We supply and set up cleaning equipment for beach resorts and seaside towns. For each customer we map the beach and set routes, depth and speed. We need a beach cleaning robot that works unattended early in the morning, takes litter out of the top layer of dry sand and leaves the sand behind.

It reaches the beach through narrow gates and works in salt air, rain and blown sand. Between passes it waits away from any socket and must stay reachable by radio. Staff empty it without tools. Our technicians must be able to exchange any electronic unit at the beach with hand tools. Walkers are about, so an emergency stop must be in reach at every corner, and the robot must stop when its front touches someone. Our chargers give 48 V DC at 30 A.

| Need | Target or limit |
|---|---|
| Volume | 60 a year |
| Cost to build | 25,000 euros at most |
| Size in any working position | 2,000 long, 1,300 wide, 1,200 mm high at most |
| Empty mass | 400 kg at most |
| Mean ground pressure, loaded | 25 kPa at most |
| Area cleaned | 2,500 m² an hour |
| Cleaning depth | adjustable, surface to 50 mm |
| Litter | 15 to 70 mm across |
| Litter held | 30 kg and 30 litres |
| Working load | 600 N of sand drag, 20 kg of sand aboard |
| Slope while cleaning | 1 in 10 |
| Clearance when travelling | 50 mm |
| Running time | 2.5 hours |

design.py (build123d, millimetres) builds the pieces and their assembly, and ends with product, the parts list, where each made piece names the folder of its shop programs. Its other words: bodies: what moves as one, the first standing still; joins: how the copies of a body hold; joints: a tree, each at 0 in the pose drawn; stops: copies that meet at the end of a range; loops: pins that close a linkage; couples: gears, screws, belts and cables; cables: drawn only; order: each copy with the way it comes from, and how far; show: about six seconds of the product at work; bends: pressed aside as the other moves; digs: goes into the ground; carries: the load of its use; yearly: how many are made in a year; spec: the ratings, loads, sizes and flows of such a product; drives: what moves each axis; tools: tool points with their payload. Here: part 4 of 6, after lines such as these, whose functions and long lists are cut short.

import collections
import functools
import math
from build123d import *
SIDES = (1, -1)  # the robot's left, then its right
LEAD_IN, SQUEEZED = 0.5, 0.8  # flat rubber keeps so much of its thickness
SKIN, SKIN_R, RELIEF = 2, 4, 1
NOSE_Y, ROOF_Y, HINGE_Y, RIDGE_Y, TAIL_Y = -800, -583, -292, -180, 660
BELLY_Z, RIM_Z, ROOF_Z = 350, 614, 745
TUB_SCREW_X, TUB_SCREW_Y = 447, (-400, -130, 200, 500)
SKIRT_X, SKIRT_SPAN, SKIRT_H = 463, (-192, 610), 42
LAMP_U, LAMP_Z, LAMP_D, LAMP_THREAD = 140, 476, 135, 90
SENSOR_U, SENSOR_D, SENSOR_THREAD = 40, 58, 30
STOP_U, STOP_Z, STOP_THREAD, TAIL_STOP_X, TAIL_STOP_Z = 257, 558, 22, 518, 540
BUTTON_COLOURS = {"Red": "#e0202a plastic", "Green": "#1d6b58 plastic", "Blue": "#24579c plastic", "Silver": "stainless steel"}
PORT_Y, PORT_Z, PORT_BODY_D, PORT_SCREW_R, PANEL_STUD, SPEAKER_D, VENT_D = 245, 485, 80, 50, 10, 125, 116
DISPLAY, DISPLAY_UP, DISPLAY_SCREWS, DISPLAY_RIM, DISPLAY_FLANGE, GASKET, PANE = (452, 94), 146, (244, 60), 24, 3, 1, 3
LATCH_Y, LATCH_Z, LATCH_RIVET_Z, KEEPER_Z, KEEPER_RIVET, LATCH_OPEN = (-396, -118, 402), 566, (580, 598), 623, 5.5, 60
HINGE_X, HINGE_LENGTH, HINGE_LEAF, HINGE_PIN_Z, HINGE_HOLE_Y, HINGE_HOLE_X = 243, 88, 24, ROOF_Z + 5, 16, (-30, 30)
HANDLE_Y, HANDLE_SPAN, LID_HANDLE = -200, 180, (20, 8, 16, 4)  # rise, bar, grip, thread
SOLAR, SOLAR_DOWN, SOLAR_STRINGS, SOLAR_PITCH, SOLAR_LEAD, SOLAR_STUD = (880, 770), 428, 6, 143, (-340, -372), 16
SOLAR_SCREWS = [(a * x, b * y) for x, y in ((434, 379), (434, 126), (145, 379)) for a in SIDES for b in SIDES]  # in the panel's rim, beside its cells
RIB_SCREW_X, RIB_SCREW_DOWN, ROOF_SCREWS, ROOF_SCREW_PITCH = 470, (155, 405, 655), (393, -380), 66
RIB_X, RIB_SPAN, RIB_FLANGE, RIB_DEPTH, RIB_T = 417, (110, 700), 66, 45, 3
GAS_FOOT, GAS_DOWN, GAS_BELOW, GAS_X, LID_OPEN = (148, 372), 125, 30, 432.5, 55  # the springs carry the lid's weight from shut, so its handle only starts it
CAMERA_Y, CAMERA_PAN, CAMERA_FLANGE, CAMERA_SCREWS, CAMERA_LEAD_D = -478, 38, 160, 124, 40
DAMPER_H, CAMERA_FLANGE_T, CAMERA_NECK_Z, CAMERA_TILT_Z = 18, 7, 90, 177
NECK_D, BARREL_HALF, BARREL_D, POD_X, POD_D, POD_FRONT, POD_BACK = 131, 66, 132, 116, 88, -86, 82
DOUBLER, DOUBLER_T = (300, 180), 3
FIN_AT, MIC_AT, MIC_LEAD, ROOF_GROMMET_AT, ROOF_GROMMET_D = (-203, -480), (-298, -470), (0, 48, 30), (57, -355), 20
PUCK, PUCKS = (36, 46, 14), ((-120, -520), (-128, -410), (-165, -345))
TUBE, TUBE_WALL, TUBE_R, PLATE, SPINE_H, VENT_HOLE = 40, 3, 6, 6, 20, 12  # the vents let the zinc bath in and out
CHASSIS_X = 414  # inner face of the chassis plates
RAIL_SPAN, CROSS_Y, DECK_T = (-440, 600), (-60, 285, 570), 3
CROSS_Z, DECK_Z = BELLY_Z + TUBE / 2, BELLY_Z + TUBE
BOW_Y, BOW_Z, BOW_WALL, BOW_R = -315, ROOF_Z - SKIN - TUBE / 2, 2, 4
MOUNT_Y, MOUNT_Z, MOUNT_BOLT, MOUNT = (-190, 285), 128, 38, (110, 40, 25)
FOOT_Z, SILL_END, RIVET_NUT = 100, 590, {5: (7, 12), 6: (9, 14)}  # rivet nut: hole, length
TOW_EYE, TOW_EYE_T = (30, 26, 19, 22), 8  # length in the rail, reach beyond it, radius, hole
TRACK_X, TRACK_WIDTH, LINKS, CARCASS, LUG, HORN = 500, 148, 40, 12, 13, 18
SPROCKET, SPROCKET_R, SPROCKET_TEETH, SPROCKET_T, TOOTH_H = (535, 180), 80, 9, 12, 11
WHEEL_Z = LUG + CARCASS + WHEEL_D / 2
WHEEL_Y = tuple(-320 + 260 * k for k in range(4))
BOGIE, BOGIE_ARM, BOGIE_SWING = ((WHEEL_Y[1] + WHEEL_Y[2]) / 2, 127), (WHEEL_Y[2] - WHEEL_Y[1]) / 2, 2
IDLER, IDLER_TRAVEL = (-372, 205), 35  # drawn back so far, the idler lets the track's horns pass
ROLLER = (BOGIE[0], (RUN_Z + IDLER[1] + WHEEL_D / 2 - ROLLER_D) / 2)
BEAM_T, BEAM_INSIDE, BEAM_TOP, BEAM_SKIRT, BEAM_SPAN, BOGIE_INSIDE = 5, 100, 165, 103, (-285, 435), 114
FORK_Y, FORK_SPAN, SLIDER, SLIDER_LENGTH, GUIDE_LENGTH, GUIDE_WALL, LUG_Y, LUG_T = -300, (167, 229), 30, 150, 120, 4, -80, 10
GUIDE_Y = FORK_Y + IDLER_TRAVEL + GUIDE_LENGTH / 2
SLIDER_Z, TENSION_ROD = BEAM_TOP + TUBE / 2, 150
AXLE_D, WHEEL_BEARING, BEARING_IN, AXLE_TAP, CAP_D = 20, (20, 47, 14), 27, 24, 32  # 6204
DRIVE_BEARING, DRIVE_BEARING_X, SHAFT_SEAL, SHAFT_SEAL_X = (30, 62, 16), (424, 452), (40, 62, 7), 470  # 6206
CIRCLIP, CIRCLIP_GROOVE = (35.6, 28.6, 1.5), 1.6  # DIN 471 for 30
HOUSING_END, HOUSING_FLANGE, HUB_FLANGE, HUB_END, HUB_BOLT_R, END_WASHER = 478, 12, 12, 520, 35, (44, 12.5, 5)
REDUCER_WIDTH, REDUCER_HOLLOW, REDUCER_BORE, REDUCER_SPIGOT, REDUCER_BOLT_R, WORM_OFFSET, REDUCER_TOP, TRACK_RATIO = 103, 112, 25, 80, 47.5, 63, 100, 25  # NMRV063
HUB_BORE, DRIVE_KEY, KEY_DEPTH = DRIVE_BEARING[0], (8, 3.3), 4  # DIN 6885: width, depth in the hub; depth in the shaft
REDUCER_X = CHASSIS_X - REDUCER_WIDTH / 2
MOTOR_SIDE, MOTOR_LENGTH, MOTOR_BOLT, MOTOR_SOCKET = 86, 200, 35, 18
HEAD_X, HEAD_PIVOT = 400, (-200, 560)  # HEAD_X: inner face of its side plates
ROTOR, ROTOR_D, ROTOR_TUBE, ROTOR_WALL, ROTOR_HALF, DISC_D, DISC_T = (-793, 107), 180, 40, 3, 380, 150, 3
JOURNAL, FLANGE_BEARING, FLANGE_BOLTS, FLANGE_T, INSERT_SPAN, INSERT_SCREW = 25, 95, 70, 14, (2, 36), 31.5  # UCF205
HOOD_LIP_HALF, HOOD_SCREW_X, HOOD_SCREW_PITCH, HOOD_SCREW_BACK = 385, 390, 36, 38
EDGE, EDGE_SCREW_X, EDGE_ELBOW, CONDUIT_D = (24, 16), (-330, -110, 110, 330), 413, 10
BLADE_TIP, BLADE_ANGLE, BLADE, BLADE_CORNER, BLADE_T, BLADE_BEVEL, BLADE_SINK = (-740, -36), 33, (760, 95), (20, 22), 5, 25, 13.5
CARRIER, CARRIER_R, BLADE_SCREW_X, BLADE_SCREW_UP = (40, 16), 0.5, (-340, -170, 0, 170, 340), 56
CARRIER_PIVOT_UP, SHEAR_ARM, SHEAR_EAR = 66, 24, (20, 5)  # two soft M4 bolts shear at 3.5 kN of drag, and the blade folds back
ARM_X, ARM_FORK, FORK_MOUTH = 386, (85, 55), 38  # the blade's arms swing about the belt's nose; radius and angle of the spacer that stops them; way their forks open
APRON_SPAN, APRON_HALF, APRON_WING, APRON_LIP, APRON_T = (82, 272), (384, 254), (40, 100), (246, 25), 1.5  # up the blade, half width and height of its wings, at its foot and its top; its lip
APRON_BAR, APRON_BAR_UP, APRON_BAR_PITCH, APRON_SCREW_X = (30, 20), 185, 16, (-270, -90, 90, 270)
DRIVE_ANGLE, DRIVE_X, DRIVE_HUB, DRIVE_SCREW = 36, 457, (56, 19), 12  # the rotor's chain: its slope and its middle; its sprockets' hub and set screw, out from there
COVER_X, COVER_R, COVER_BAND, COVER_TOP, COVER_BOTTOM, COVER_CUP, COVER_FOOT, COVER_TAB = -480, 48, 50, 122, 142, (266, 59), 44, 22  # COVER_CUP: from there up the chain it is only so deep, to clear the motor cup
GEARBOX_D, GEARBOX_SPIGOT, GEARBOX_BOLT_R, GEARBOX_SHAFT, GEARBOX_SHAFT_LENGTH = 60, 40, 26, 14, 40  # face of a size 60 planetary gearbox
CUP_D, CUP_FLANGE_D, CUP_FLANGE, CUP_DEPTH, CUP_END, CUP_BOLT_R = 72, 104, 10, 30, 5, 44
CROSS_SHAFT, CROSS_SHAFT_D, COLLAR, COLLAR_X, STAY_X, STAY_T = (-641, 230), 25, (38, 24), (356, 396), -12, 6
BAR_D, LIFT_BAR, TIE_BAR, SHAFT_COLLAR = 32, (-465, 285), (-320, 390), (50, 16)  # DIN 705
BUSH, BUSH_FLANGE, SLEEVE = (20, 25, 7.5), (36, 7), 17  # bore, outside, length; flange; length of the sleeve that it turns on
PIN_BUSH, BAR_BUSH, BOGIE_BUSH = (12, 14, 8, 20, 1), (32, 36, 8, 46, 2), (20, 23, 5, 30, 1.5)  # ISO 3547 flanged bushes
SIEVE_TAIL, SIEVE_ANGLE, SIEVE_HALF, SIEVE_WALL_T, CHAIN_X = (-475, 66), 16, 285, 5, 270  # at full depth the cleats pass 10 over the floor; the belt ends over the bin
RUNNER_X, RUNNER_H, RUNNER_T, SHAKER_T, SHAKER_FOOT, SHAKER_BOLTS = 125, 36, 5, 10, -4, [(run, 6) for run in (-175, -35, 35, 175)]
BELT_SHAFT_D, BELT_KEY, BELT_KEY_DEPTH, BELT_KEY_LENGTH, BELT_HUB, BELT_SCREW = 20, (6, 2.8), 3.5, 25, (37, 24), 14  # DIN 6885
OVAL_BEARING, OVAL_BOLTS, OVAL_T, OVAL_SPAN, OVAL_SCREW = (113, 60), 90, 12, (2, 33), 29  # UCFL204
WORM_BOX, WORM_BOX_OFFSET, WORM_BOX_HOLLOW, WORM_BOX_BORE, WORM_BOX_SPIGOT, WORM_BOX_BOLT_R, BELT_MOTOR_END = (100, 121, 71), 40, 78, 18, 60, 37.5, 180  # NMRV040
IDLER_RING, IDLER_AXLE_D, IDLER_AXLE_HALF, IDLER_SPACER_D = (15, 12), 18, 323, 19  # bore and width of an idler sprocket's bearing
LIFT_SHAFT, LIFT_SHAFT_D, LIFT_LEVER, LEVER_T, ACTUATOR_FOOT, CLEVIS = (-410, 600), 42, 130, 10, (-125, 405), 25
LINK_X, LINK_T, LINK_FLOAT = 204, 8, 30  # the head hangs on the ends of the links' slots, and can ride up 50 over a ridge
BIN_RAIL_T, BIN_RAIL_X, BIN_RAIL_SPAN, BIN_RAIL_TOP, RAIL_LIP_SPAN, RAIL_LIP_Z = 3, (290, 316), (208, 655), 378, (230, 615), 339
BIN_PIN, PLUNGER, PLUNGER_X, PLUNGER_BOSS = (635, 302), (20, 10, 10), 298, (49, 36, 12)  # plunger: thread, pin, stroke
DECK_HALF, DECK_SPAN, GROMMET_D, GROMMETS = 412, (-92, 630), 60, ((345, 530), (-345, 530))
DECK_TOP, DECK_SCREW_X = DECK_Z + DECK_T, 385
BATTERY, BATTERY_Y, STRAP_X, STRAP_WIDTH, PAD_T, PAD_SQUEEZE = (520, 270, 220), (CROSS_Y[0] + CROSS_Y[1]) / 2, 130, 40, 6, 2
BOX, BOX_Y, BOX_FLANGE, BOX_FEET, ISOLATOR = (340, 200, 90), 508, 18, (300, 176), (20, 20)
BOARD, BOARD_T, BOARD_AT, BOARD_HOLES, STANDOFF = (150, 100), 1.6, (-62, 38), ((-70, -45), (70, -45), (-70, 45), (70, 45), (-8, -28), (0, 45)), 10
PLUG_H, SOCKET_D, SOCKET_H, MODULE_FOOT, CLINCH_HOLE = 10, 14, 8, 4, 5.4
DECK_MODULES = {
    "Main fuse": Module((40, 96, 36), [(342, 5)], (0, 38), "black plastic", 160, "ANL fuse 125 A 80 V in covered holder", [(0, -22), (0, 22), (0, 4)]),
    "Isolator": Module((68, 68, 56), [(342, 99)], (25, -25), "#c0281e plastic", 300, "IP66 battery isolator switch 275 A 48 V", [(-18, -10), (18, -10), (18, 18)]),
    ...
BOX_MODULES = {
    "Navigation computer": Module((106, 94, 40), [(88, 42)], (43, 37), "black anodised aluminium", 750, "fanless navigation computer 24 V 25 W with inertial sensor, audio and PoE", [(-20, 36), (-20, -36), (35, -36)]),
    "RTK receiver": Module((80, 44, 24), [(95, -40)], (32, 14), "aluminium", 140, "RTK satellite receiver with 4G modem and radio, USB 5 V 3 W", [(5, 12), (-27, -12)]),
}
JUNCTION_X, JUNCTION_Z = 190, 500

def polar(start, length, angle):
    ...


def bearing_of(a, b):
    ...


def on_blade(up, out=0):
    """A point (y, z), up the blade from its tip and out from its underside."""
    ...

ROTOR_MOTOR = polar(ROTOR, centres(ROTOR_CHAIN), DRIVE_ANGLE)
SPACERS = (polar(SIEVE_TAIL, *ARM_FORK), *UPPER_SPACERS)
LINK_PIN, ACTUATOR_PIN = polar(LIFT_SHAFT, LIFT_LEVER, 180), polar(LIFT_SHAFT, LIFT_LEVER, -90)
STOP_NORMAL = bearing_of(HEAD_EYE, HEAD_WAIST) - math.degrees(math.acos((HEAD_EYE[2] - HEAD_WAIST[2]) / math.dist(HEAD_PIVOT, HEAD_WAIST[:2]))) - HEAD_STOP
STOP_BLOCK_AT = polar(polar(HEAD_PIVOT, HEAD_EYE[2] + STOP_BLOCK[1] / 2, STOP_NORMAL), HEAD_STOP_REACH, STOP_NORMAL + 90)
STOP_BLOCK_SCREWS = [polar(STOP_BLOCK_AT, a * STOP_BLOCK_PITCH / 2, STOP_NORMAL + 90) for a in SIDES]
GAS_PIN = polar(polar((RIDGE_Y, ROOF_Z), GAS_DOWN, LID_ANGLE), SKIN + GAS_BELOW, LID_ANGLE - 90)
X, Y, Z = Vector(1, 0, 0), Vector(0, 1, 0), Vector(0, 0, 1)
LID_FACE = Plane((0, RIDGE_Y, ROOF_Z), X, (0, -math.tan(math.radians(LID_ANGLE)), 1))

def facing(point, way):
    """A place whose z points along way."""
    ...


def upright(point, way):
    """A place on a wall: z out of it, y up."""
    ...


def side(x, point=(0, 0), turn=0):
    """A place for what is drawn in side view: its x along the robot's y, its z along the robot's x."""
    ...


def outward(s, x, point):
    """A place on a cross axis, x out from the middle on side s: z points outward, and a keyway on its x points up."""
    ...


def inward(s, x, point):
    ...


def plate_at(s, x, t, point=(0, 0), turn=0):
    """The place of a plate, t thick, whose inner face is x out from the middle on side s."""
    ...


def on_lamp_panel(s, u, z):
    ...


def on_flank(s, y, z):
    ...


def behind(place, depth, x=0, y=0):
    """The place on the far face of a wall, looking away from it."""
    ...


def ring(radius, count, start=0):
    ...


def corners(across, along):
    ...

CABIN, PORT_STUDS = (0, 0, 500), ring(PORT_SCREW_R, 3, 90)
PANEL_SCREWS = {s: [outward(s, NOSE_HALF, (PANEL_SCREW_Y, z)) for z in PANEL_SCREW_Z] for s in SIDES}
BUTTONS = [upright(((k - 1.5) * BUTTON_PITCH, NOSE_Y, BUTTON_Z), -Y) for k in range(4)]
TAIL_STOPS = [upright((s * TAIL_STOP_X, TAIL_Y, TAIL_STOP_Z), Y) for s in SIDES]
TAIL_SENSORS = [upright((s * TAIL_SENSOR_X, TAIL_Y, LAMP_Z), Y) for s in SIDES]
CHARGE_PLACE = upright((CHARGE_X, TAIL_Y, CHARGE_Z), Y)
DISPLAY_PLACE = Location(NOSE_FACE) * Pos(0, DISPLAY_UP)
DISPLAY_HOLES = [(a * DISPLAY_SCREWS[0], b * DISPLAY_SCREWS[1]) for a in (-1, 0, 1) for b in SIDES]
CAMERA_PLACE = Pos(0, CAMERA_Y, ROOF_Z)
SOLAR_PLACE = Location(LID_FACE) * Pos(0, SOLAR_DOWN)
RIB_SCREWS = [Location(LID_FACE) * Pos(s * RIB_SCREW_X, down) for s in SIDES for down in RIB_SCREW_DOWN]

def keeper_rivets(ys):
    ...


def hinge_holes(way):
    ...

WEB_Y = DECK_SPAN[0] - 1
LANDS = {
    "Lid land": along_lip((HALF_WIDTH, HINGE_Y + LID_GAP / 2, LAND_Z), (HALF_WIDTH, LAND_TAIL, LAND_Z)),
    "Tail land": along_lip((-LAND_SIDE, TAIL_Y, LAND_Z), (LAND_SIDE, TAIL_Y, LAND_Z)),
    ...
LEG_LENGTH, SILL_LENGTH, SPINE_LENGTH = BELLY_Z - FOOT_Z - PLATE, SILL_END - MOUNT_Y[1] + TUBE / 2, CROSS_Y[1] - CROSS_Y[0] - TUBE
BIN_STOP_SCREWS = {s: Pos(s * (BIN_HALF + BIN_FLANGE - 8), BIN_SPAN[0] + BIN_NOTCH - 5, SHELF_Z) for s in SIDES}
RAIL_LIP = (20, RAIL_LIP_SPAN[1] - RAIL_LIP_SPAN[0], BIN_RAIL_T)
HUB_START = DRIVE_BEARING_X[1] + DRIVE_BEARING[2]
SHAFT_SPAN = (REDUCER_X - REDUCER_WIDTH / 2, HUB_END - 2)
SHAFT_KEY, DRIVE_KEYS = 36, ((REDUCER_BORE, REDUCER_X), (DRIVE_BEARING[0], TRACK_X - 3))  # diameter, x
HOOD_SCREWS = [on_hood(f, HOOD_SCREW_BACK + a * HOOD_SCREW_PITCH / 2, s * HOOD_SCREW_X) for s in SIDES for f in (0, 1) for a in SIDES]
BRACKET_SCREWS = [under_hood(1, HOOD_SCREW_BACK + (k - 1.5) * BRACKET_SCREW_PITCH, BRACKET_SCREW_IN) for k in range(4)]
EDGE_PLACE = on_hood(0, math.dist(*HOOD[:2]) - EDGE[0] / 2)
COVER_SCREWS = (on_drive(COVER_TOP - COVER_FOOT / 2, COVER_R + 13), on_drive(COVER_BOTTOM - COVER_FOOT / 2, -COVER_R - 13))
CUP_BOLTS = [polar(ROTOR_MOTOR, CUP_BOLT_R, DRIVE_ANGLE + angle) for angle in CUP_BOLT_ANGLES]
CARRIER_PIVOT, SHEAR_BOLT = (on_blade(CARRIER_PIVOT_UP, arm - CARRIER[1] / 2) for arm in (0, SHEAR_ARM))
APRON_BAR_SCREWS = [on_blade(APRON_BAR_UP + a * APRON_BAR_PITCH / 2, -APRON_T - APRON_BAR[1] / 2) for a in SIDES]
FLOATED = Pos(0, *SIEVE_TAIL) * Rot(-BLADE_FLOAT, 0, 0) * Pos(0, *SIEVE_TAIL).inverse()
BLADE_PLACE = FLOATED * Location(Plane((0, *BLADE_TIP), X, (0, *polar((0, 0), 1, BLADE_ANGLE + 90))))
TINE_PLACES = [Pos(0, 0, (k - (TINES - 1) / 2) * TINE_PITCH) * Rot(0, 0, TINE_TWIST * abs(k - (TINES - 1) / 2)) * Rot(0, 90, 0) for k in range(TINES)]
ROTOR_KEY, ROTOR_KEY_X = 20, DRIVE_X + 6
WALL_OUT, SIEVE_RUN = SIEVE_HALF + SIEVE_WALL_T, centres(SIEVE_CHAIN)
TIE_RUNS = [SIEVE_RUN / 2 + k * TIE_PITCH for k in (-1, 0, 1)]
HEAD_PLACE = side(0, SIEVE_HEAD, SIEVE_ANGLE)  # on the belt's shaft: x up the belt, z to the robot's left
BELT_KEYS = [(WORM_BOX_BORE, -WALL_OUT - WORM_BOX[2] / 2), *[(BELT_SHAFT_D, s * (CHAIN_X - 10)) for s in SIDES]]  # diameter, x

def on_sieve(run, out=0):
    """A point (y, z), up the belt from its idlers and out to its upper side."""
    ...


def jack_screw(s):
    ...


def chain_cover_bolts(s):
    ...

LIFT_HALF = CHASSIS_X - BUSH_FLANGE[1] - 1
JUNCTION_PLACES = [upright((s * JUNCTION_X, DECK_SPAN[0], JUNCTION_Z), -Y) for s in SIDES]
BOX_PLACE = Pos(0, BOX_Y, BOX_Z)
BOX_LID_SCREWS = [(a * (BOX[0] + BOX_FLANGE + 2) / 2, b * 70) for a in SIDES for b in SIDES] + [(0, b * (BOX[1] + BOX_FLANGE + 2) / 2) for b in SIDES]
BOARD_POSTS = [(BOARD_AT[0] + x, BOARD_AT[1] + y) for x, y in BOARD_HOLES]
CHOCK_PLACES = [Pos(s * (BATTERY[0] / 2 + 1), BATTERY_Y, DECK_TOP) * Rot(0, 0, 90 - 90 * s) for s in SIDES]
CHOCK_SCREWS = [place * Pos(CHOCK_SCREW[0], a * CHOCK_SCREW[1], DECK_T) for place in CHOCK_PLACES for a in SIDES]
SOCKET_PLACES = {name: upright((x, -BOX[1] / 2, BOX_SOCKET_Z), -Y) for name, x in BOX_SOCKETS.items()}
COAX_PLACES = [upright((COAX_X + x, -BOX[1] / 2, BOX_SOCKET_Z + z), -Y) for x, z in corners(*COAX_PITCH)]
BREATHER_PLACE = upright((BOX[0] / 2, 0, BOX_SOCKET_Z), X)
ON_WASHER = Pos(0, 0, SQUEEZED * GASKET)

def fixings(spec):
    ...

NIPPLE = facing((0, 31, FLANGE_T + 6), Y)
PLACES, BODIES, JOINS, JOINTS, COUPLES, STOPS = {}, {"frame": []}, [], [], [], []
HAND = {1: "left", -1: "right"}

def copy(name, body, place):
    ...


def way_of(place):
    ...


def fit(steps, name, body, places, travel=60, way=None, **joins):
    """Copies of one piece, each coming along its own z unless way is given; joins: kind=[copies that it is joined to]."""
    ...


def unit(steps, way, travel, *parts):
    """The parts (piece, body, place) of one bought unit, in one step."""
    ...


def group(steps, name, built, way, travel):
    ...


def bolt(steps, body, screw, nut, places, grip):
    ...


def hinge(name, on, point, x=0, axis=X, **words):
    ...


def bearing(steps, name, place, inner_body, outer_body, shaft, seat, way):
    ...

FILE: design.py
def build_chassis(steps):
    """MIG welded in a jig, then galvanised."""
    weldment, outside = [], CHASSIS_X + PLATE
    right = fit(weldment, "Chassis plate", "frame", plate_at(-1, CHASSIS_X, PLATE))
    across = lambda point: Location(Plane((0, *point), Y, X))
    cross = fit(weldment, "Cross tube", "frame", [across((y, CROSS_Z)) for y in CROSS_Y[:2]], 200, weld=right)
    cross += fit(weldment, "Tail tube", "frame", across((CROSS_Y[2], CROSS_Z)), 200, weld=right)
    fit(weldment, "Spine tube", "frame", upright((0, BATTERY_Y, DECK_Z - SPINE_H / 2), Y), way=Z, weld=cross[:2])
    bow = fit(weldment, "Roof bow", "frame", across((BOW_Y, BOW_Z)), 200, weld=right)
    fit(weldment, "Gutter", "frame", Pos(), weld=bow)
    left = fit(weldment, "Chassis plate", "frame", plate_at(1, CHASSIS_X, PLATE), weld=cross + bow)
    plates, seats = {1: left, -1: right}, []
    for s in SIDES:
        rail = fit(weldment, f"{HAND[s].title()} rail", "frame", Location(Plane((s * (outside + TUBE / 2), sum(RAIL_SPAN) / 2, BELLY_Z - TUBE / 2), X, -Y)), way=s * X, weld=plates[s])
        legs = [Pos(s * (CHASSIS_X - TUBE / 2), y, BELLY_Z - LEG_LENGTH / 2) for y in MOUNT_Y]
        fit(weldment, "Leg", "frame", legs[0], 300, -Z, weld=plates[s])
        leg = fit(weldment, "Leg", "frame", legs[1], 300, -Z, weld=plates[s] + cross[1:2])
        for y, a in zip(RAIL_SPAN, (-1, 1)):
            fit(weldment, "Tow eye", "frame", side(s * (outside + TUBE / 2) - TOW_EYE_T / 2, (y, BELLY_Z - TUBE / 2), 90 - 90 * a), way=a * Y, weld=rail)
        fit(weldment, "Sill", "frame", Pos(s * (CHASSIS_X - TUBE / 2), SILL_END - SILL_LENGTH / 2, FOOT_Z), way=-Z, weld=plates[s] + leg)
        shelf = fit(weldment, f"{HAND[s].title()} bin rail", "frame", Pos(), 300, -Z, weld=cross[1:])
        fit(weldment, "Rail lip", "frame", Pos(s * (BIN_RAIL_X[1] - BIN_RAIL_T - RAIL_LIP[0] / 2), sum(RAIL_LIP_SPAN) / 2, RAIL_LIP_Z), way=-s * X, weld=shelf)
        fit(weldment, "Cable tray", "frame", Pos(s * JUNCTION_X, 0), way=-Y, travel=100, weld=bow)
        seats += [(6, rail, Pos(s * TUB_SCREW_X, y, BELLY_Z)) for y in TUB_SCREW_Y] + [(5, bow, Pos(s * HINGE_X + x, HINGE_Y - HINGE_HOLE_Y, ROOF_Z - SKIN)) for x in HINGE_HOLE_X]
        seats += [(6, [tube], Pos(s * x, y, DECK_Z)) for x, ys in ((STRAP_X, CROSS_Y[:2]), (DECK_SCREW_X, CROSS_Y)) for tube, y in zip(cross, ys)]
        fit(weldment, "Roof lug", "frame", Pos(s * ROOF_SCREWS[0], ROOF_SCREWS[1], ROOF_Z - SKIN) * Rot(0, 0, 90), weld=plates[s])
        fit(weldment, "Plain lug" if s > 0 else "Tapped lug", "frame", plate_at(s, CLEVIS / 2, LEVER_T), 400, -Y, weld=cross[:1])
    fit(weldment, "Plunger boss", "frame", upright((PLUNGER_X, *BIN_PIN), X), way=-Z, weld=["Left bin rail-1"])
    steps += weldment
    for d, tube, place in seats:
        fit(steps, f"Rivet nut M{d}", "frame", place, 30, crimp=tube)
    for s in SIDES:
        fit(steps, "Pivot bush", "frame", inward(s, CHASSIS_X, LIFT_SHAFT), press=plates[s])
    fit(steps, "Ball stud", "frame", [outward(s, outside, GAS_FOOT) for s in SIDES])
    bolt(steps, "frame", "Cap screw M6x12", "Lock nut M6", BIN_STOP_SCREWS.values(), BIN_RAIL_T)


def build_track_drive(steps, s):
    """Sprocket shaft in its own two bearings, worm reducer inboard, motor upright."""
    track, motor, cartridge, out = f"{HAND[s]} track", f"{HAND[s]} motor", [], s * X
    at = lambda x: outward(s, x, SPROCKET)
    (housing,) = fit(cartridge, "Bearing housing", "frame", at(CHASSIS_X + PLATE))
    inner, _ = bearing(cartridge, "Drive bearing", at(DRIVE_BEARING_X[0]), track, "frame", None, housing, -out)
    (shaft,) = fit(cartridge, "Sprocket shaft", track, at(SHAFT_SPAN[0]), 200, press=[inner])
    bearing(cartridge, "Drive bearing", at(DRIVE_BEARING_X[1]), track, "frame", shaft, housing, out)
    fit(cartridge, "Circlip", track, at(DRIVE_BEARING_X[0] - CIRCLIP[2]), 130, -out, snap=[shaft])
    fit(cartridge, "Shaft seal", "frame", at(SHAFT_SEAL_X), press=[housing])
    for d, x in DRIVE_KEYS:
        fit(cartridge, "Key 8x7x36", track, at(x) * Pos(d / 2 - KEY_DEPTH, 0), 30, Z)
    group(steps, f"{HAND[s]} bearing cartridge", cartridge, out, 160)
    top = Pos(s * REDUCER_X, SPROCKET[0] - WORM_OFFSET, SPROCKET[1] + REDUCER_TOP)
    _, wheel, worm = unit(steps, -out, 130, ("Worm reducer", "frame", side(s * REDUCER_X, SPROCKET)), ("Worm wheel", track, at(REDUCER_X)), ("Worm", motor, top))
    fit(steps, "Cap screw M8x30", "frame", [at(CHASSIS_X + PLATE + HOUSING_FLANGE) * Pos(p) for p in ring(REDUCER_BOLT_R, 4, 45)], 100)
    fit(steps, "Sprocket hub", track, at(HUB_START))
    fit(steps, "Sprocket", track, at(TRACK_X - SPROCKET_T / 2))
    fit(steps, "Cap screw M8x25", track, [at(TRACK_X + SPROCKET_T / 2) * Pos(p) for p in ring(HUB_BOLT_R, 4, 45)])
    fit(steps, "End washer", track, at(HUB_END))
    fit(steps, "Flange bolt M12x25", track, at(HUB_END + END_WASHER[2]))
    unit(steps, Z, 160, ("Track motor", "frame", top * Rot(0, 0, -90 * s)), ("Track motor rotor", motor, top))
    fit(steps, "Cap screw M6x20", "frame", [top * Pos(*p, 10) for p in corners(2 * MOTOR_BOLT, 2 * MOTOR_BOLT)], 220)
    hinge(track, "frame", SPROCKET, s * TRACK_X)
    hinge(motor, "frame", tuple(top.position)[1:], s * REDUCER_X, Z)
    COUPLES.append({"follows": motor, "drive": track, "ratio": TRACK_RATIO, "between": [worm, wheel], "unit": True})


def build_wheel(steps, s, name, piece, on, point, inside, way):
    """A wheel on its axle, between cheeks that are inside apart."""
    name, hub = f"{HAND[s]} {name}", []
    at = lambda a, x: outward(a, a * s * TRACK_X + x, point)
    (wheel,) = fit(hub, piece, name, at(1, 0))
    inner, _ = bearing(hub, "Wheel bearing", at(1, BEARING_IN), on, name, None, wheel, X)
    (axle,) = fit(hub, "Wheel axle" if inside == BEAM_INSIDE else "Bogie axle", on, at(1, 0), 120, -X, press=[inner])
    bearing(hub, "Wheel bearing", at(-1, BEARING_IN), on, name, axle, wheel, -X)
    fit(hub, "Hub cap" if inside == BEAM_INSIDE else "Bogie cap", on, [at(a, BEARING_IN + WHEEL_BEARING[2]) for a in SIDES])
    group(steps, name + " on its axle", hub, way, 150)
    if inside == BEAM_INSIDE:
        fit(steps, "Flange bolt M12x25", on, [at(a, inside / 2 + BEAM_T) for a in SIDES])
    hinge(name, on, point, s * TRACK_X)
    k = 1 + (s < 0)
    COUPLES.append({"follows": name, "drive": f"{HAND[s]} track", "between": [f"Sprocket-{k}", wheel], "belt": f"Rubber track-{k}"})


def build_track_unit(steps, s):
    built, fork, x, bogie = [], [], s * TRACK_X, f"{HAND[s]} bogie"
    at = lambda a, out, point: outward(a, a * x + out, point)
    beam = fit(built, "Track beam", "frame", Pos(x, 0))
    fit(built, "Track mount", "frame", [Location(Plane((s * (CHASSIS_X + PLATE), y, MOUNT_Z), Y, s * X)) for y in MOUNT_Y], way=-s * X, weld=beam)
    fit(built, "Idler guide", "frame", Location(Plane((x, GUIDE_Y, SLIDER_Z), X, -Y)), way=Z, weld=beam)
    fit(built, "Tension lug", "frame", upright((x, LUG_Y, BEAM_TOP), Y), way=Z, weld=beam)
    fit(built, "Roller bracket", "frame", Pos(x, 0), weld=beam)
    fit(built, "Bogie bush", "frame", [at(a, BEAM_INSIDE / 2 + BEAM_T, BOGIE) for a in SIDES], press=beam)
    fit(built, "Bogie pin", bogie, at(s, 0, BOGIE), 130)
    hinge(bogie, "frame", BOGIE, x, range=[-BOGIE_SWING, BOGIE_SWING])
    fit(built, "Bogie plate", bogie, side(x - BOGIE_INSIDE / 2 - PLATE, BOGIE), way=-X)
    for k, y in enumerate(WHEEL_Y):
        rides = k in (1, 2)
        build_wheel(built, s, f"wheel {k + 1}", "Road wheel", bogie if rides else "frame", (y, WHEEL_Z), BOGIE_INSIDE if rides else BEAM_INSIDE, -Z)
    fit(built, "Bogie plate", bogie, side(x + BOGIE_INSIDE / 2, BOGIE))
    STOPS.extend({"joint": bogie, "at": a * BOGIE_SWING, "between": [f"Bogie cap-{len(PLACES['Bogie cap']) - 2 + a}", *beam]} for a in SIDES)
    fit(built, "Flange bolt M12x25", bogie, [at(a, BOGIE_INSIDE / 2 + PLATE, p) for a in SIDES for p in (BOGIE, (WHEEL_Y[1], WHEEL_Z), (WHEEL_Y[2], WHEEL_Z))])
    build_wheel(built, s, "roller", "Carrier roller", "frame", ROLLER, BEAM_INSIDE, Z)
    yoke = fit(fork, "Idler fork", "frame", Pos(x, 0))
    fit(fork, "Idler slider", "frame", Location(Plane((x, FORK_Y, SLIDER_Z), X, Y)), weld=yoke)
    build_wheel(fork, s, "idler", "Road wheel", "frame", IDLER, BEAM_INSIDE, -Y)
    group(built, f"{HAND[s]} idler in its fork", fork, -Y, 200)
    built.append({"put": [copy("Nut M16", "frame", upright((x, FORK_Y + SLIDER_LENGTH, SLIDER_Z), Y))], "path": [[0, 15, 0], [0, 0, 60]]})
    fit(built, "Nut M16", "frame", upright((x, LUG_Y, SLIDER_Z), -Y), way=Z)
    fit(built, "Tension rod", "frame", upright((x, FORK_Y + SLIDER_LENGTH - 30 + TENSION_ROD, SLIDER_Z), Y), 60)
    fit(built, "Nut M16", "frame", upright((x, LUG_Y + LUG_T, SLIDER_Z), Y), 50)
    group(steps, f"{HAND[s]} track unit", built, -Z, 250)
    fit(steps, "Flange bolt M12x25", "frame", [inward(s, CHASSIS_X, (y + a * MOUNT_BOLT, MOUNT_Z)) for y in MOUNT_Y for a in SIDES])
    steps.append({"put": [copy("Rubber track", "frame", side(x))], "in_place": "wound"})  # endless: laid on with the idler drawn back, then tensioned


def build_head_side(s):
    """A side plate with its hood bracket, bushes and rotor bearing."""
    built, out = [], s * X
    plate = fit(built, f"{HAND[s].title()} head plate", "head", plate_at(s, HEAD_X, PLATE))
    fit(built, "Hood bracket", "head", Pos(s * HOOD_SCREW_X, 0), way=-out)
    fit(built, "Button screw M5x16", "head", [outward(s, HEAD_X + PLATE, p) for p in BRACKET_SCREWS])
    fit(built, "Pivot bush", "head", [outward(s, HEAD_X + PLATE, HEAD_PIVOT), inward(s, HEAD_X, SIEVE_TAIL)], press=plate)
    seat = outward(s, HEAD_X + PLATE, ROTOR)
    turned = seat * Rot(0, 0, 90 - 90 * s)  # the nipple points ahead
    unit(built, out, 60, ("Flange bearing", "head", turned), ("Flange bearing insert", "rotor", seat), ("Nipple cap", "head", turned * NIPPLE))
    bolt(built, "head", "Hex bolt M10x35", "Lock nut M10", [seat * Pos(*p, FLANGE_T) for p in corners(FLANGE_BOLTS, FLANGE_BOLTS)], FLANGE_T + PLATE)
    return built


def fit_collar(steps, place):
    fit(steps, "Shaft collar", "head", place, 230)
    fit(steps, "Set screw M8x10", "head", place * facing((BAR_D / 2 + 10, 0, SHAFT_COLLAR[1] / 2), X), 15)


def build_bars():
    """The cross shaft with its collars and stay, TIG welded, and the lift bar with its links."""
    built = []
    shaft = fit(built, "Cross shaft", "head", outward(1, 0, CROSS_SHAFT))
    fit(built, "Centre stay", "head", side(STAY_X, CROSS_SHAFT, bearing_of(CROSS_SHAFT, LIFT_BAR)), 450, weld=shaft)
    fit(built, "Cross collar", "head", outward(1, STAY_X + STAY_T, CROSS_SHAFT), 450, weld=shaft)
    for s in SIDES:
        for x in COLLAR_X:
            fit(built, "Cross collar", "head", inward(s, x, CROSS_SHAFT), 90, s * X, weld=shaft)
    fit(built, "Head bar", "head", outward(1, 0, LIFT_BAR), 460)
    for s in SIDES:
        link, body = [], f"{HAND[s]} link"
        fit_collar(built, outward(s, LINK_X - BAR_BUSH[4] - 0.5 - SHAFT_COLLAR[1], LIFT_BAR))
        strap = fit(link, "Lift link", body, plate_at(s, LINK_X, LINK_T, LIFT_BAR, bearing_of(LIFT_BAR, LINK_PIN)))
        fit(link, "Bar bush", body, inward(s, LINK_X, LIFT_BAR), press=strap)
        group(built, body + " with bush", link, s * X, 230)
        fit_collar(built, outward(s, LINK_X + LINK_T + 0.5, LIFT_BAR))
        hinge(body, "head", LIFT_BAR, s * (LINK_X + LINK_T / 2))
    return built


def build_belt_shaft():
    built, along = [], lambda x: HEAD_PLACE * Pos(0, 0, x)
    fit(built, "Belt shaft", "belt", HEAD_PLACE)
    fit(built, "Key 6x6x25", "belt", [along(x) * Pos(d / 2 - BELT_KEY_DEPTH, 0) for d, x in BELT_KEYS], 30, Plane(HEAD_PLACE).x_dir)
    for s in SIDES:
        place = along(s * CHAIN_X) * Rot(90 + 90 * s, 0, 0)
        fit(built, "Belt sprocket", "belt", place, 130, s * X)
        fit(built, "Set screw M6x6", "belt", place * facing((BELT_SHAFT_D / 2 - BELT_KEY_DEPTH + BELT_KEY[0] + 6, 0, BELT_SCREW), X), 30)
    return built


def build_idler_axle():
    built = []
    axle = fit(built, "Idler axle", "head", side(0, SIEVE_TAIL, SIEVE_ANGLE - 90))
    for k, s in enumerate(SIDES, 1):
        idler, place = f"{HAND[s]} belt idler", side(s * CHAIN_X, SIEVE_TAIL, SIEVE_ANGLE)
        wheel, inner = unit(built, s * X, 70, ("Idler sprocket", idler, place), ("Idler sprocket ring", "head", place))
        JOINS.append([inner, *axle, "press"])
        fit(built, "Idler spacer", "head", outward(s, CHAIN_X + IDLER_RING[1] / 2, SIEVE_TAIL))
        hinge(idler, "head", SIEVE_TAIL, s * CHAIN_X, -X)
        COUPLES.append({"follows": idler, "drive": "belt", "between": [wheel, f"Belt sprocket-{k}"], "belt": "Sieve belt-1"})
    return built


def build_sieve():
    """The belt between its two walls: a unit that is screwed between the head's side plates."""
    built, middle = [], on_sieve(SIEVE_RUN / 2)
    ties = fit(built, "Sieve tie", "head", [outward(1, 0, on_sieve(run)) for run in TIE_RUNS])
    for s in SIDES:
        fit(built, "Runner", "head", side(s * RUNNER_X, middle, SIEVE_ANGLE), 200, s * X, weld=ties)  # welded on its inner side
    for s in SIDES:
        seat = RUNNER_X + RUNNER_T / 2
        fit(built, "Shaker rail", "head", plate_at(s, seat, SHAKER_T, middle, SIEVE_ANGLE), 40, Plane(HEAD_PLACE).y_dir)
        bolt(built, "head", "Button screw M5x25", "Lock nut M5", [outward(s, seat + SHAKER_T, on_sieve(SIEVE_RUN / 2 + run, out)) for run, out in SHAKER_BOLTS], SHAKER_T + RUNNER_T)
    for s in SIDES[::-1]:
        wall, face = [], Pos(s * WALL_OUT, 0) * HEAD_PLACE
        fit(wall, f"{HAND[s].title()} sieve wall", "head", Pos())
        fit(wall, "Wall spacer", "head", [outward(s, (WALL_OUT + HEAD_X) / 2, p) for p in SPACERS])
        fit(wall, "Button screw M8x20", "head", [inward(s, SIEVE_HALF, p) for p in SPACERS])
        fit(wall, "Chain cover", "head", Pos(0, *middle) * Rot(SIEVE_ANGLE, 0, 90 - 90 * s), way=-s * X)
        bolt(wall, "head", "Button screw M5x16", "Lock nut M5", chain_cover_bolts(s), SKIN + SIEVE_WALL_T)
        if s > 0:
            unit(wall, X, 60, ("Oval bearing", "head", face), ("Oval bearing insert", "belt", face * Rot(0, 0, 90)))
            bolt(wall, "head", "Hex bolt M10x35", "Lock nut M10", [behind(face, SIEVE_WALL_T, a * OVAL_BOLTS / 2) for a in SIDES], SIEVE_WALL_T + OVAL_T)
            group(built, "belt shaft with sprockets", build_belt_shaft(), X, 120)
            group(built, "axle with idlers", build_idler_axle(), X, 80)
        else:
            unit(wall, -X, 60, ("Belt gearmotor", "head", face), ("Belt gearmotor shaft", "belt", face))
            fit(wall, "Button screw M6x16", "head", [face * Pos(*p, SIEVE_WALL_T) for p in ring(WORM_BOX_BOLT_R, 4, 45)])
        group(built, f"{HAND[s]} wall of the sieve", wall, s * X, 80)
        fit(built, "Button screw M8x20", "head", [outward(s, WALL_OUT, on_sieve(run)) for run in TIE_RUNS], 25)
    fit(built, "Set screw M6x6", "belt", HEAD_PLACE * facing((0, BELT_SHAFT_D / 2 + 6, WALL_OUT + OVAL_SCREW), Y), 60)
    belt = copy("Sieve belt", "head", side(0, SIEVE_TAIL, SIEVE_ANGLE))
    built.append({"put": [belt], "in_place": "wound"})
    jacks = [jack_screw(s) for s in SIDES]  # they tension the belt and set it square from outside the walls; their nuts lock them
    fit(built, "Nut M6", "head", [behind(place, SIEVE_WALL_T) for place in jacks], 20)
    fit(built, "Hex bolt M6x60", "head", jacks, 80)
    return built


def build_blade():
    built = []
    carrier = fit(built, "Blade carrier", "blade", BLADE_PLACE * Pos(0, BLADE_SCREW_UP))
    fit(built, "Shear ear", "blade", [FLOATED * plate_at(s, ARM_X - SHEAR_EAR[1], SHEAR_EAR[1], on_blade(CARRIER_PIVOT_UP), BLADE_ANGLE) for s in SIDES], way=way_of(BLADE_PLACE), weld=carrier)
    for s in SIDES:
        fit(built, "Blade arm", "blade", FLOATED * plate_at(s, ARM_X, PLATE), way=s * X)
        fit(built, "Button screw M8x20", "blade", FLOATED * outward(s, ARM_X + PLATE, CARRIER_PIVOT))
        bolt(built, "blade", "Shear bolt", "Lock nut M4", [FLOATED * outward(s, ARM_X + PLATE, SHEAR_BOLT)], PLATE + SHEAR_EAR[1])
    fit(built, "Apron bar", "blade", BLADE_PLACE * Pos(0, APRON_BAR_UP, -APRON_T))
    fit(built, "Button screw M6x20", "blade", [FLOATED * outward(s, ARM_X + PLATE, p) for s in SIDES for p in APRON_BAR_SCREWS])
    fit(built, "Apron", "blade", BLADE_PLACE)
    fit(built, "Button screw M6x12", "blade", [BLADE_PLACE * Pos(x, APRON_BAR_UP) for x in APRON_SCREW_X])
    fit(built, "Blade", "blade", BLADE_PLACE, 100, -Plane(BLADE_PLACE).y_dir)
    fit(built, "Countersunk screw M6x16", "blade", [BLADE_PLACE * Pos(x, BLADE_SCREW_UP, BLADE_T) for x in BLADE_SCREW_X])
    return built


def build_rotor():
    built, middle = [], outward(1, 0, ROTOR)
    tube = fit(built, "Rotor tube", "rotor", middle)
    for s in SIDES:
        stub = fit(built, "Idle stub" if s > 0 else "Drive stub", "rotor", outward(s, ROTOR_HALF, ROTOR), weld=tube)
        fit(built, "Rotor disc", "rotor", outward(s, ROTOR_HALF, ROTOR), 120, weld=stub)
    for place in TINE_PLACES:
        tine = fit(built, "Tine", "rotor", middle * place, 140)
        fit(built, "Tine ring", "rotor", [middle * place * Rot(0, turn, 0) * Pos(0, 0, ROTOR_TUBE / 2) for turn in (0, 180)], 70, clamp=tine)
    return built


def build_head():
    built = build_head_side(-1)
    group(built, "sieve", build_sieve(), X, 100)
    group(built, "bars with links", build_bars(), X, 100)
    fit(built, "Tie bar", "head", outward(1, 0, TIE_BAR))
    group(built, "blade with apron", build_blade(), (0, *polar((0, 0), -1, FORK_MOUTH)), 250)
    group(built, "rotor with tines", build_rotor(), X, 130)
    for s in SIDES[::-1]:
        if s > 0:
            group(built, "left side of the head", build_head_side(1), X, 70)
        fit(built, "Button screw M10x25", "head", [outward(s, HEAD_X + PLATE, p) for p in (CROSS_SHAFT, LIFT_BAR, TIE_BAR)])
        fit(built, "Button screw M8x20", "head", [outward(s, HEAD_X + PLATE, p) for p in SPACERS])
        fit_pivots(built, "blade", [outward(s, ARM_X + PLATE, SIEVE_TAIL)])
        fit(built, "Nut M12", "blade", inward(s, ARM_X, SIEVE_TAIL), 30)
    fit(built, "Set screw M6x6", "rotor", [outward(s, HEAD_X + PLATE + INSERT_SCREW, ROTOR) * facing((JOURNAL / 2 + 6, 0, 0), X) for s in SIDES], 60)
    cup = outward(-1, HEAD_X + PLATE, ROTOR_MOTOR)
    square = cup * Rot(0, 0, 90 - DRIVE_ANGLE)
    fit(built, "Motor cup", "head", square)
    fit(built, "Button screw M6x16", "head", [inward(-1, HEAD_X, p) for p in CUP_BOLTS])
    unit(built, X, 100, ("Rotor gearmotor", "head", square * Pos(0, 0, CUP_DEPTH)), ("Rotor gearmotor shaft", "rotor motor", cup * Pos(0, 0, CUP_DEPTH)))
    fit(built, "Button screw M5x16", "head", [square * Pos(*p, CUP_DEPTH + CUP_END) for p in ring(GEARBOX_BOLT_R, 4, 45)])
    fit(built, "Key 8x7x20", "rotor", outward(-1, ROTOR_KEY_X, ROTOR) * Pos(JOURNAL / 2 - KEY_DEPTH, 0), 30, Z)
    for name, body, axis, key_top in (("Rotor sprocket", "rotor", ROTOR, JOURNAL / 2 + 3), ("Motor sprocket", "rotor motor", ROTOR_MOTOR, GEARBOX_SHAFT / 2 + 2)):
        fit(built, name, body, outward(-1, DRIVE_X, axis))
        fit(built, "Set screw M6x16", body, Pos(-DRIVE_X - DRIVE_SCREW, axis[0], axis[1] + key_top + 16), 40)
    built.append({"put": [copy("Rotor chain", "head", side(-DRIVE_X, ROTOR, DRIVE_ANGLE))], "in_place": "wound"})  # closed by its connecting link, and tensioned in the motor's slots
    cover, hood = [], []
    face = fit(cover, "Cover face", "head", side(COVER_X, ROTOR, DRIVE_ANGLE))
    fit(cover, "Cover band", "head", side(COVER_X + SKIN, ROTOR, DRIVE_ANGLE), weld=face)
    fit(cover, "Cover end", "head", side(COVER_X + SKIN, ROTOR, DRIVE_ANGLE), weld=face)
    group(built, "drive cover", cover, -X, 100)
    fit(built, "Button screw M6x10", "head", [outward(-1, HEAD_X + PLATE + SKIN, p) for p in COVER_SCREWS], 100)
    fit(hood, "Hood", "head", Pos())
    fit(hood, "Safety edge", "head", EDGE_PLACE)
    fit(hood, "Button screw M4x8", "head", [behind(EDGE_PLACE, SKIN, x) for x in EDGE_SCREW_X])
    group(built, "hood with safety edge", hood, Vector(0, -1, 1).normalized(), 100)
    fit(built, "Washer screw M6x16", "head", HOOD_SCREWS)
    return built

def fit_pivots(steps, body, places):
    fit(steps, "Pivot sleeve", body, places)
    fit(steps, "Flange bolt M12x35", body, [place * Pos(0, 0, SLEEVE) for place in places])


def build_lift(steps):
    fit_pivots(steps, "frame", [inward(s, CHASSIS_X, HEAD_PIVOT) for s in SIDES])
    fit(steps, "Nut M12", "frame", [outward(s, CHASSIS_X + PLATE, HEAD_PIVOT) for s in SIDES])
    for s in SIDES:
        fit(steps, "Head stop", "frame", Location(Plane((s * CHASSIS_X, *STOP_BLOCK_AT), (0, *polar((0, 0), 1, STOP_NORMAL)), s * X)), way=-s * X)
        fit(steps, "Cap screw M8x25", "frame", [outward(s, CHASSIS_X + PLATE, p) for p in STOP_BLOCK_SCREWS])
    built, lever_x = [], LINK_X + LINK_T + 0.5
    shaft = fit(built, "Lift shaft", "lift shaft", outward(1, 0, LIFT_SHAFT))
    for s in SIDES:
        fit(built, "Plain lever" if s > 0 else "Tapped lever", "lift shaft", plate_at(s, CLEVIS / 2, LEVER_T, LIFT_SHAFT, -90), 420, s * X, weld=shaft)
        fit(built, "Tapped lever", "lift shaft", plate_at(s, lever_x, LEVER_T, LIFT_SHAFT, 180), 220, s * X, weld=shaft)
    steps += [{"group": "lift shaft with levers", "steps": built}, {"put": ["@lift shaft with levers"], "path": [[0, 0, 45], [0, -500, 0]]}]
    fit_pivots(steps, "lift shaft", [outward(s, LIFT_HALF, LIFT_SHAFT) for s in SIDES])
    fit(steps, "Pin bush", "lift shaft", [inward(s, LINK_X, LINK_PIN) for s in SIDES], 30)
    fit(steps, "Shoulder screw 12x10", "lift shaft", [inward(s, lever_x, LINK_PIN) for s in SIDES])
    turn = bearing_of(ACTUATOR_FOOT, ACTUATOR_PIN)
    bushed, eyes = [], (("Actuator", "actuator", side(0, ACTUATOR_FOOT, turn)), ("Actuator rod", "head lift", side(0, ACTUATOR_PIN, turn)))
    for part, (_, body, eye) in zip(unit(bushed, Z, 60, *eyes), eyes):
        fit(bushed, "Eye bush", body, eye * Pos(0, 0, (1 - CLEVIS) / 2), 30, press=[part])
    steps += [{"group": "actuator with bushes", "steps": bushed}, {"put": ["@actuator with bushes"], "path": [[0, 10, 45], [0, 200, 0], [0, 0, 300]]}]
    for body, pin in (("frame", ACTUATOR_FOOT), ("lift shaft", ACTUATOR_PIN)):
        fit(steps, "Shoulder screw 12x35", body, outward(1, -CLEVIS / 2, pin), 80)


def through_panel(steps, place, nut, *parts, path=None):
    """A unit of parts (piece, height over the panel) from outside, and its ring nut from inside."""
    names = unit(steps, way_of(place), 70, *[(name, "frame", place * Pos(0, 0, z)) for name, z in parts])
    if path:
        steps.append({"put": [copy(nut, "frame", behind(place, SKIN))], "path": path})
    else:
        fit(steps, nut, "frame", behind(place, SKIN))
    return names


def build_tub():
    """TIG welded at its four corners, which are then ground."""
    built = []
    panels = fit(built, "Tail panel", "frame", Pos())
    for s in SIDES:
        wall = fit(built, f"{HAND[s].title()} wall", "frame", Pos(), way=s * X, weld=panels[:1])
        fit(built, "Tub web", "frame", upright((0, WEB_Y - SKIN * (s < 0), 0), -s * Y), way=-s * X, weld=wall)
        fit(built, "Skirt", "frame", plate_at(s, SKIRT_X, SKIN, (SKIRT_SPAN[0], BELLY_Z)), way=-Z, weld=wall)
        panels += wall + fit(built, f"{HAND[s].title()} lamp panel", "frame", Pos(), way=-Y, weld=wall)
    panels += fit(built, "Centre panel", "frame", Pos(), 100, -Y)
    bolt(built, "frame", "Button screw M6x12", "Lock nut M6", [behind(place, SKIN) for s in SIDES for place in PANEL_SCREWS[s]], 2 * SKIN)
    for s in SIDES:
        case, *lenses = through_panel(built, on_lamp_panel(s, LAMP_U, LAMP_Z), "Ring nut M90", ("Headlight", 0), ("Headlight ring", 9), ("Headlight lens", 9))
        JOINS.extend([lens, case, "glue"] for lens in lenses)
        through_panel(built, on_lamp_panel(s, SENSOR_U, LAMP_Z), "Ring nut M30", ("Range sensor", 0))
        port = on_flank(s, PORT_Y, PORT_Z)
        fit(built, "Speaker" if s > 0 else "Vent fan", "frame", port, 70)
        fit(built, "Lock nut M4", "frame", [behind(port, SKIN, *p) for p in PORT_STUDS])
    stop = ("Stop button", 0), ("Stop mushroom", 18)
    for s in SIDES:
        through_panel(built, on_lamp_panel(s, STOP_U, STOP_Z), "Ring nut M22", *stop)
    for s, place in zip(SIDES, TAIL_STOPS):
        through_panel(built, place, "Ring nut M22", *stop, path=[[0, -60, 0], [-s * 150, 0, 0], [0, 0, 200]])
    for place, colour in zip(BUTTONS, BUTTON_COLOURS):
        through_panel(built, place, "Ring nut M19", (f"{colour} button", 0), (f"{colour} cap", 2))
    for place in TAIL_SENSORS:
        through_panel(built, place, "Ring nut M30", ("Range sensor", 0))
    through_panel(built, CHARGE_PLACE, "Ring nut M36", ("Charge socket", 0))
    fit(built, "Rim seal", "frame", Pos(), 100, glue=panels)
    return built


def fit_deck_module(steps, name, places, deck):
    """It is screwed into clinch nuts, so that it can be changed through the lid."""
    holes = [place * Pos(p) for place in places for p in fixings(DECK_MODULES[name])]
    fit(steps, "Clinch nut M4", "frame", [behind(hole, DECK_T) for hole in holes], 20, press=deck)
    fit(steps, name, "frame", places, 120)
    fit(steps, "Button screw M4x10", "frame", [hole * Pos(0, 0, MODULE_FOOT) for hole in holes], 100)


def fit_box_module(steps, name, places):
    fit(steps, name, "frame", places, 120)
    screws = [behind(place, SKIN, *p) for place in places for p in fixings(BOX_MODULES[name])]
    fit(steps, "Sealing washer M4", "frame", screws, 30)
    fit(steps, "Button screw M4x10", "frame", [place * ON_WASHER for place in screws], 30)


def build_control_box():
    built = []
    box = fit(built, "Control box", "frame", BOX_PLACE)
    # Self-clinching: the sheet flows into a groove under each flush head, which is left out
    fit(built, "Standoff M3x10", "frame", [BOX_PLACE * Pos(p) for p in BOARD_POSTS], 20, -Z, press=box)
    fit(built, "Clinch nut M4", "frame", [BOX_PLACE * Pos(*p, BOX[2] - SKIN) * Rot(0, 180, 0) for p in BOX_LID_SCREWS], 20, press=box)
    fit(built, "Box isolator", "frame", [BOX_PLACE * Pos(*p, -ISOLATOR[1]) for p in corners(*BOX_FEET)], 30, -Z)
    feet = [BOX_PLACE * Pos(*p, SKIN) for p in corners(*BOX_FEET)]
    fit(built, "Sealing washer M5", "frame", feet, 100)
    fit(built, "Button screw M5x8", "frame", [place * ON_WASHER for place in feet], 100)
    for name, thread, places in (("Box socket", 16, SOCKET_PLACES.values()), ("Coax socket", 12, COAX_PLACES), ("Breather", 12, [BREATHER_PLACE])):
        fit(built, f"Sealing washer M{thread}", "frame", [BOX_PLACE * p for p in places], 30)
        fit(built, name, "frame", [BOX_PLACE * p * ON_WASHER for p in places], 30)
        fit(built, f"Ring nut M{thread}", "frame", [behind(BOX_PLACE * p, SKIN) for p in places], 25)
    for name, spec in BOX_MODULES.items():
        fit_box_module(built, name, [BOX_PLACE * Pos(*p, SKIN) for p in spec.places])
    fit(built, "Controller board", "frame", BOX_PLACE * Pos(*BOARD_AT, STANDOFF), 100)
    fit(built, "Button screw M3x6", "frame", [BOX_PLACE * Pos(*p, STANDOFF + BOARD_T) for p in BOARD_POSTS], 100)
    fit(built, "Box gasket", "frame", BOX_PLACE * Pos(0, 0, BOX[2]))
    fit(built, "Box lid", "frame", BOX_PLACE * Pos(0, 0, BOX[2] + SQUEEZED * SKIN))
    fit(built, "Button screw M4x10", "frame", [BOX_PLACE * Pos(*p, BOX[2] + SQUEEZED * SKIN + SKIN) for p in BOX_LID_SCREWS])
    return built


def build_deck(steps):
    built = []
    deck = fit(built, "Deck", "frame", Pos())
    fit(built, "Grommet", "frame", [upright((x, DECK_SPAN[0], z), -Y) for x, z in GROMMETS], 20, snap=deck)
    fit(built, "Battery chock", "frame", CHOCK_PLACES)
    bolt(built, "frame", "Button screw M6x16", "Lock nut M6", CHOCK_SCREWS, 2 * DECK_T)
    for name, spec in DECK_MODULES.items():
        fit_deck_module(built, name, [Pos(*p, DECK_TOP) for p in spec.places], deck)
    fit_deck_module(built, "Junction box", JUNCTION_PLACES, deck)
    fit(built, "Bulkhead seal", "frame", upright((0, DECK_SPAN[0] + DECK_T / 2, 0), -Y), way=Z, clamp=deck)
    group(built, "control box", build_control_box(), Z, 100)
    fit(built, "Button screw M5x8", "frame", [Pos(x, BOX_Y + y, DECK_Z) * Rot(0, 180, 0) for x, y in corners(*BOX_FEET)])
    group(steps, "deck with its electrics", built, Z, 400)
    fit(steps, "Button screw M6x20", "frame", [Pos(s * DECK_SCREW_X, y, DECK_TOP) for s in SIDES for y in CROSS_Y], 250)
    fit(steps, "Battery", "frame", Pos(0, BATTERY_Y, DECK_TOP), 400)
    for s in SIDES:
        padded, place = [], Pos(s * STRAP_X, BATTERY_Y, DECK_TOP)
        strap = fit(padded, "Battery strap", "frame", place)
        fit(padded, "Battery pad", "frame", place * Pos(0, 0, BATTERY[2] - PAD_SQUEEZE), 240, -Z, glue=strap)
        group(steps, f"{HAND[s]} strap with pad", padded, Z, 400)
    fit(steps, "Button screw M6x20", "frame", [Pos(s * STRAP_X, y, DECK_TOP + DECK_T) for s in SIDES for y in CROSS_Y[:2]], 250)


def fit_keepers(steps, body, ys):
    fit(steps, "Latch keeper", body, [on_flank(s, y, KEEPER_Z) for y in ys for s in SIDES])
    fit(steps, "Rivet 3x4", body, [place * Pos(0, 0, 2) for place in keeper_rivets(ys)], 20)


def build_nose_cover():
    built, screws = [], corners(CAMERA_SCREWS, CAMERA_SCREWS)
    cover = fit(built, "Nose cover", "frame", Pos())
    for name in ("Nose land", "Lamp land", "Chin land"):
        fit(built, name, "frame", LANDS[name][1], way=-Z, weld=cover)
    depth, inside = SKIN, -way_of(DISPLAY_PLACE)
    fit(built, "Display gasket", "frame", DISPLAY_PLACE * Pos(0, 0, -SKIN - GASKET), way=inside)
    depth += SQUEEZED * GASKET + PANE
    fit(built, "Display pane", "frame", DISPLAY_PLACE * Pos(0, 0, -depth), way=inside)
    fit(built, "Display", "frame", DISPLAY_PLACE * Pos(0, 0, -depth), way=inside)
    bolt(built, "frame", "Button screw M4x16", "Lock nut M4", [DISPLAY_PLACE * Pos(p) for p in DISPLAY_HOLES], depth + DISPLAY_FLANGE)
    fit(built, "Camera damper", "frame", CAMERA_PLACE)
    fit(built, "Camera doubler", "frame", CAMERA_PLACE * Pos(0, 0, -SKIN - DOUBLER_T), way=-Z)
    fit(built, "Button screw M6x12", "frame", [behind(CAMERA_PLACE, SKIN + DOUBLER_T, *p) for p in screws])
    panned = CAMERA_PLACE * Rot(0, 0, CAMERA_PAN)
    pods = panned * Pos(0, 0, CAMERA_TILT_Z)
    window = lambda s: pods * upright((s * POD_X, POD_FRONT + 4, 0), -Y)
    unit(built, Z, 100, ("Camera base", "frame", CAMERA_PLACE), ("Camera head", "camera pan", panned), ("Camera pods", "camera tilt", pods), ("Camera lens", "camera tilt", window(-1)), ("Camera lamp", "camera tilt", window(1)))
    for x, y in screws:
        built.append({"put": [copy("Button screw M6x16", "frame", CAMERA_PLACE * Pos(x, y, DAMPER_H + CAMERA_FLANGE_T))], "path": [[0, 0, 20], [4 * x, 4 * y, 0]]})
    for name, at, nut in (("Fin antenna", FIN_AT, "Ring nut M12"), ("Microphone", MIC_AT, "Lock nut M6")):
        fit(built, name, "frame", Pos(*at, ROOF_Z), 30)
        fit(built, nut, "frame", behind(Pos(*at, ROOF_Z), SKIN))
    fit(built, "Roof grommet", "frame", Pos(*ROOF_GROMMET_AT, ROOF_Z), 20, snap=cover)
    fit(built, "Puck antenna", "frame", [Pos(*p, ROOF_Z) for p in PUCKS], 30)
    fit(built, "Lock nut M6", "frame", [behind(Pos(*p, ROOF_Z), SKIN + DOUBLER_T * (k < 2)) for k, p in enumerate(PUCKS)])
    fit_keepers(built, "frame", LATCH_Y[:1])
    return built


def build_lid():
    built = []
    lid = fit(built, "Lid", "lid", Pos())
    for name in ("Lid land", "Tail land"):
        fit(built, name, "lid", LANDS[name][1], way=-Z, weld=lid)
    for s in SIDES:
        fit(built, f"{HAND[s].title()} lid rib", "lid", Location(LID_FACE) * Pos(s * RIB_X, 0, -SKIN), 150, -Z)
    bolt(built, "lid", "Button screw M5x16", "Lock nut M5", RIB_SCREWS, SKIN + RIB_T)
    cells = [("Solar cells", "lid", SOLAR_PLACE * Pos((k - (SOLAR_STRINGS - 1) / 2) * SOLAR_PITCH, 0, 2)) for k in range(SOLAR_STRINGS)]
    sheet, *strings = unit(built, LID_FACE.z_dir, 40, ("Solar panel", "lid", SOLAR_PLACE), *cells)
    JOINS.extend([sheet, other, "glue"] for other in strings)  # the cells are laminated into the sheet
    screws = [SOLAR_PLACE * Pos(*p, 2) for p in SOLAR_SCREWS]
    seats, outlet = [behind(place, 2 + SKIN) for place in screws], behind(SOLAR_PLACE, SKIN, *SOLAR_LEAD)
    fit(built, "Button screw M4x10", "lid", screws, 40)
    fit(built, "Sealing washer M4", "lid", seats, 30)
    fit(built, "Lock nut M4", "lid", [place * ON_WASHER for place in seats], 20)
    fit(built, "Sealing washer M16", "lid", outlet, 30)
    fit(built, "Ring nut M16", "lid", outlet * ON_WASHER, 25)
    fit(built, "Handle", "lid", Pos(0, HANDLE_Y, ROOF_Z))
    fit(built, "Button screw M4x10", "lid", [behind(Pos(s * HANDLE_SPAN / 2, HANDLE_Y, ROOF_Z), SKIN) for s in SIDES])
    for s in SIDES:
        pin = Pos(s * HINGE_X, HINGE_Y, HINGE_PIN_Z)
        unit(built, Z, 30, ("Hinge leaf", "frame", pin), ("Hinge flap", "lid", pin))
    bolt(built, "lid", "Button screw M5x12", "Lock nut M5", [place * Pos(0, 0, 2) for place in hinge_holes(1)], 2 + SKIN)
    fit_keepers(built, "lid", LATCH_Y[1:])
    fit(built, "Ball stud", "lid", [outward(s, RIB_X + RIB_T, GAS_PIN) for s in SIDES], 20)
    fit(built, "Lock nut M6", "lid", [inward(s, RIB_X, GAS_PIN) for s in SIDES], 20)
    return built


def fit_gas_springs(steps):
    along, lifted = Vector(0, *polar((0, 0), 1, bearing_of(GAS_PIN, GAS_FOOT))), list(BODIES["lid"])
    for s in SIDES:
        tube, rod = f"{HAND[s]} gas spring", f"{HAND[s]} gas rod"
        ends = [copy("Gas spring", tube, Location(Plane((s * GAS_X, *GAS_PIN), along, s * X))), copy("Gas spring rod", rod, Location(Plane((s * GAS_X, *GAS_FOOT), -along, s * X)))]
        steps.append({"put": ends, "path": [[s * 12, 0, 0], [0, 0, 280], [s * 200, 0, 0]], "aside": {one: [0, 0, 500] for one in lifted}})
        lifted.append(ends[0])
        hinge(tube, "lid", GAS_PIN, s * GAS_X)
        JOINTS.append({"name": rod, "type": "slide", "on": tube, "moves": rod, "at": [s * GAS_X, *GAS_FOOT], "axis": list(along)})
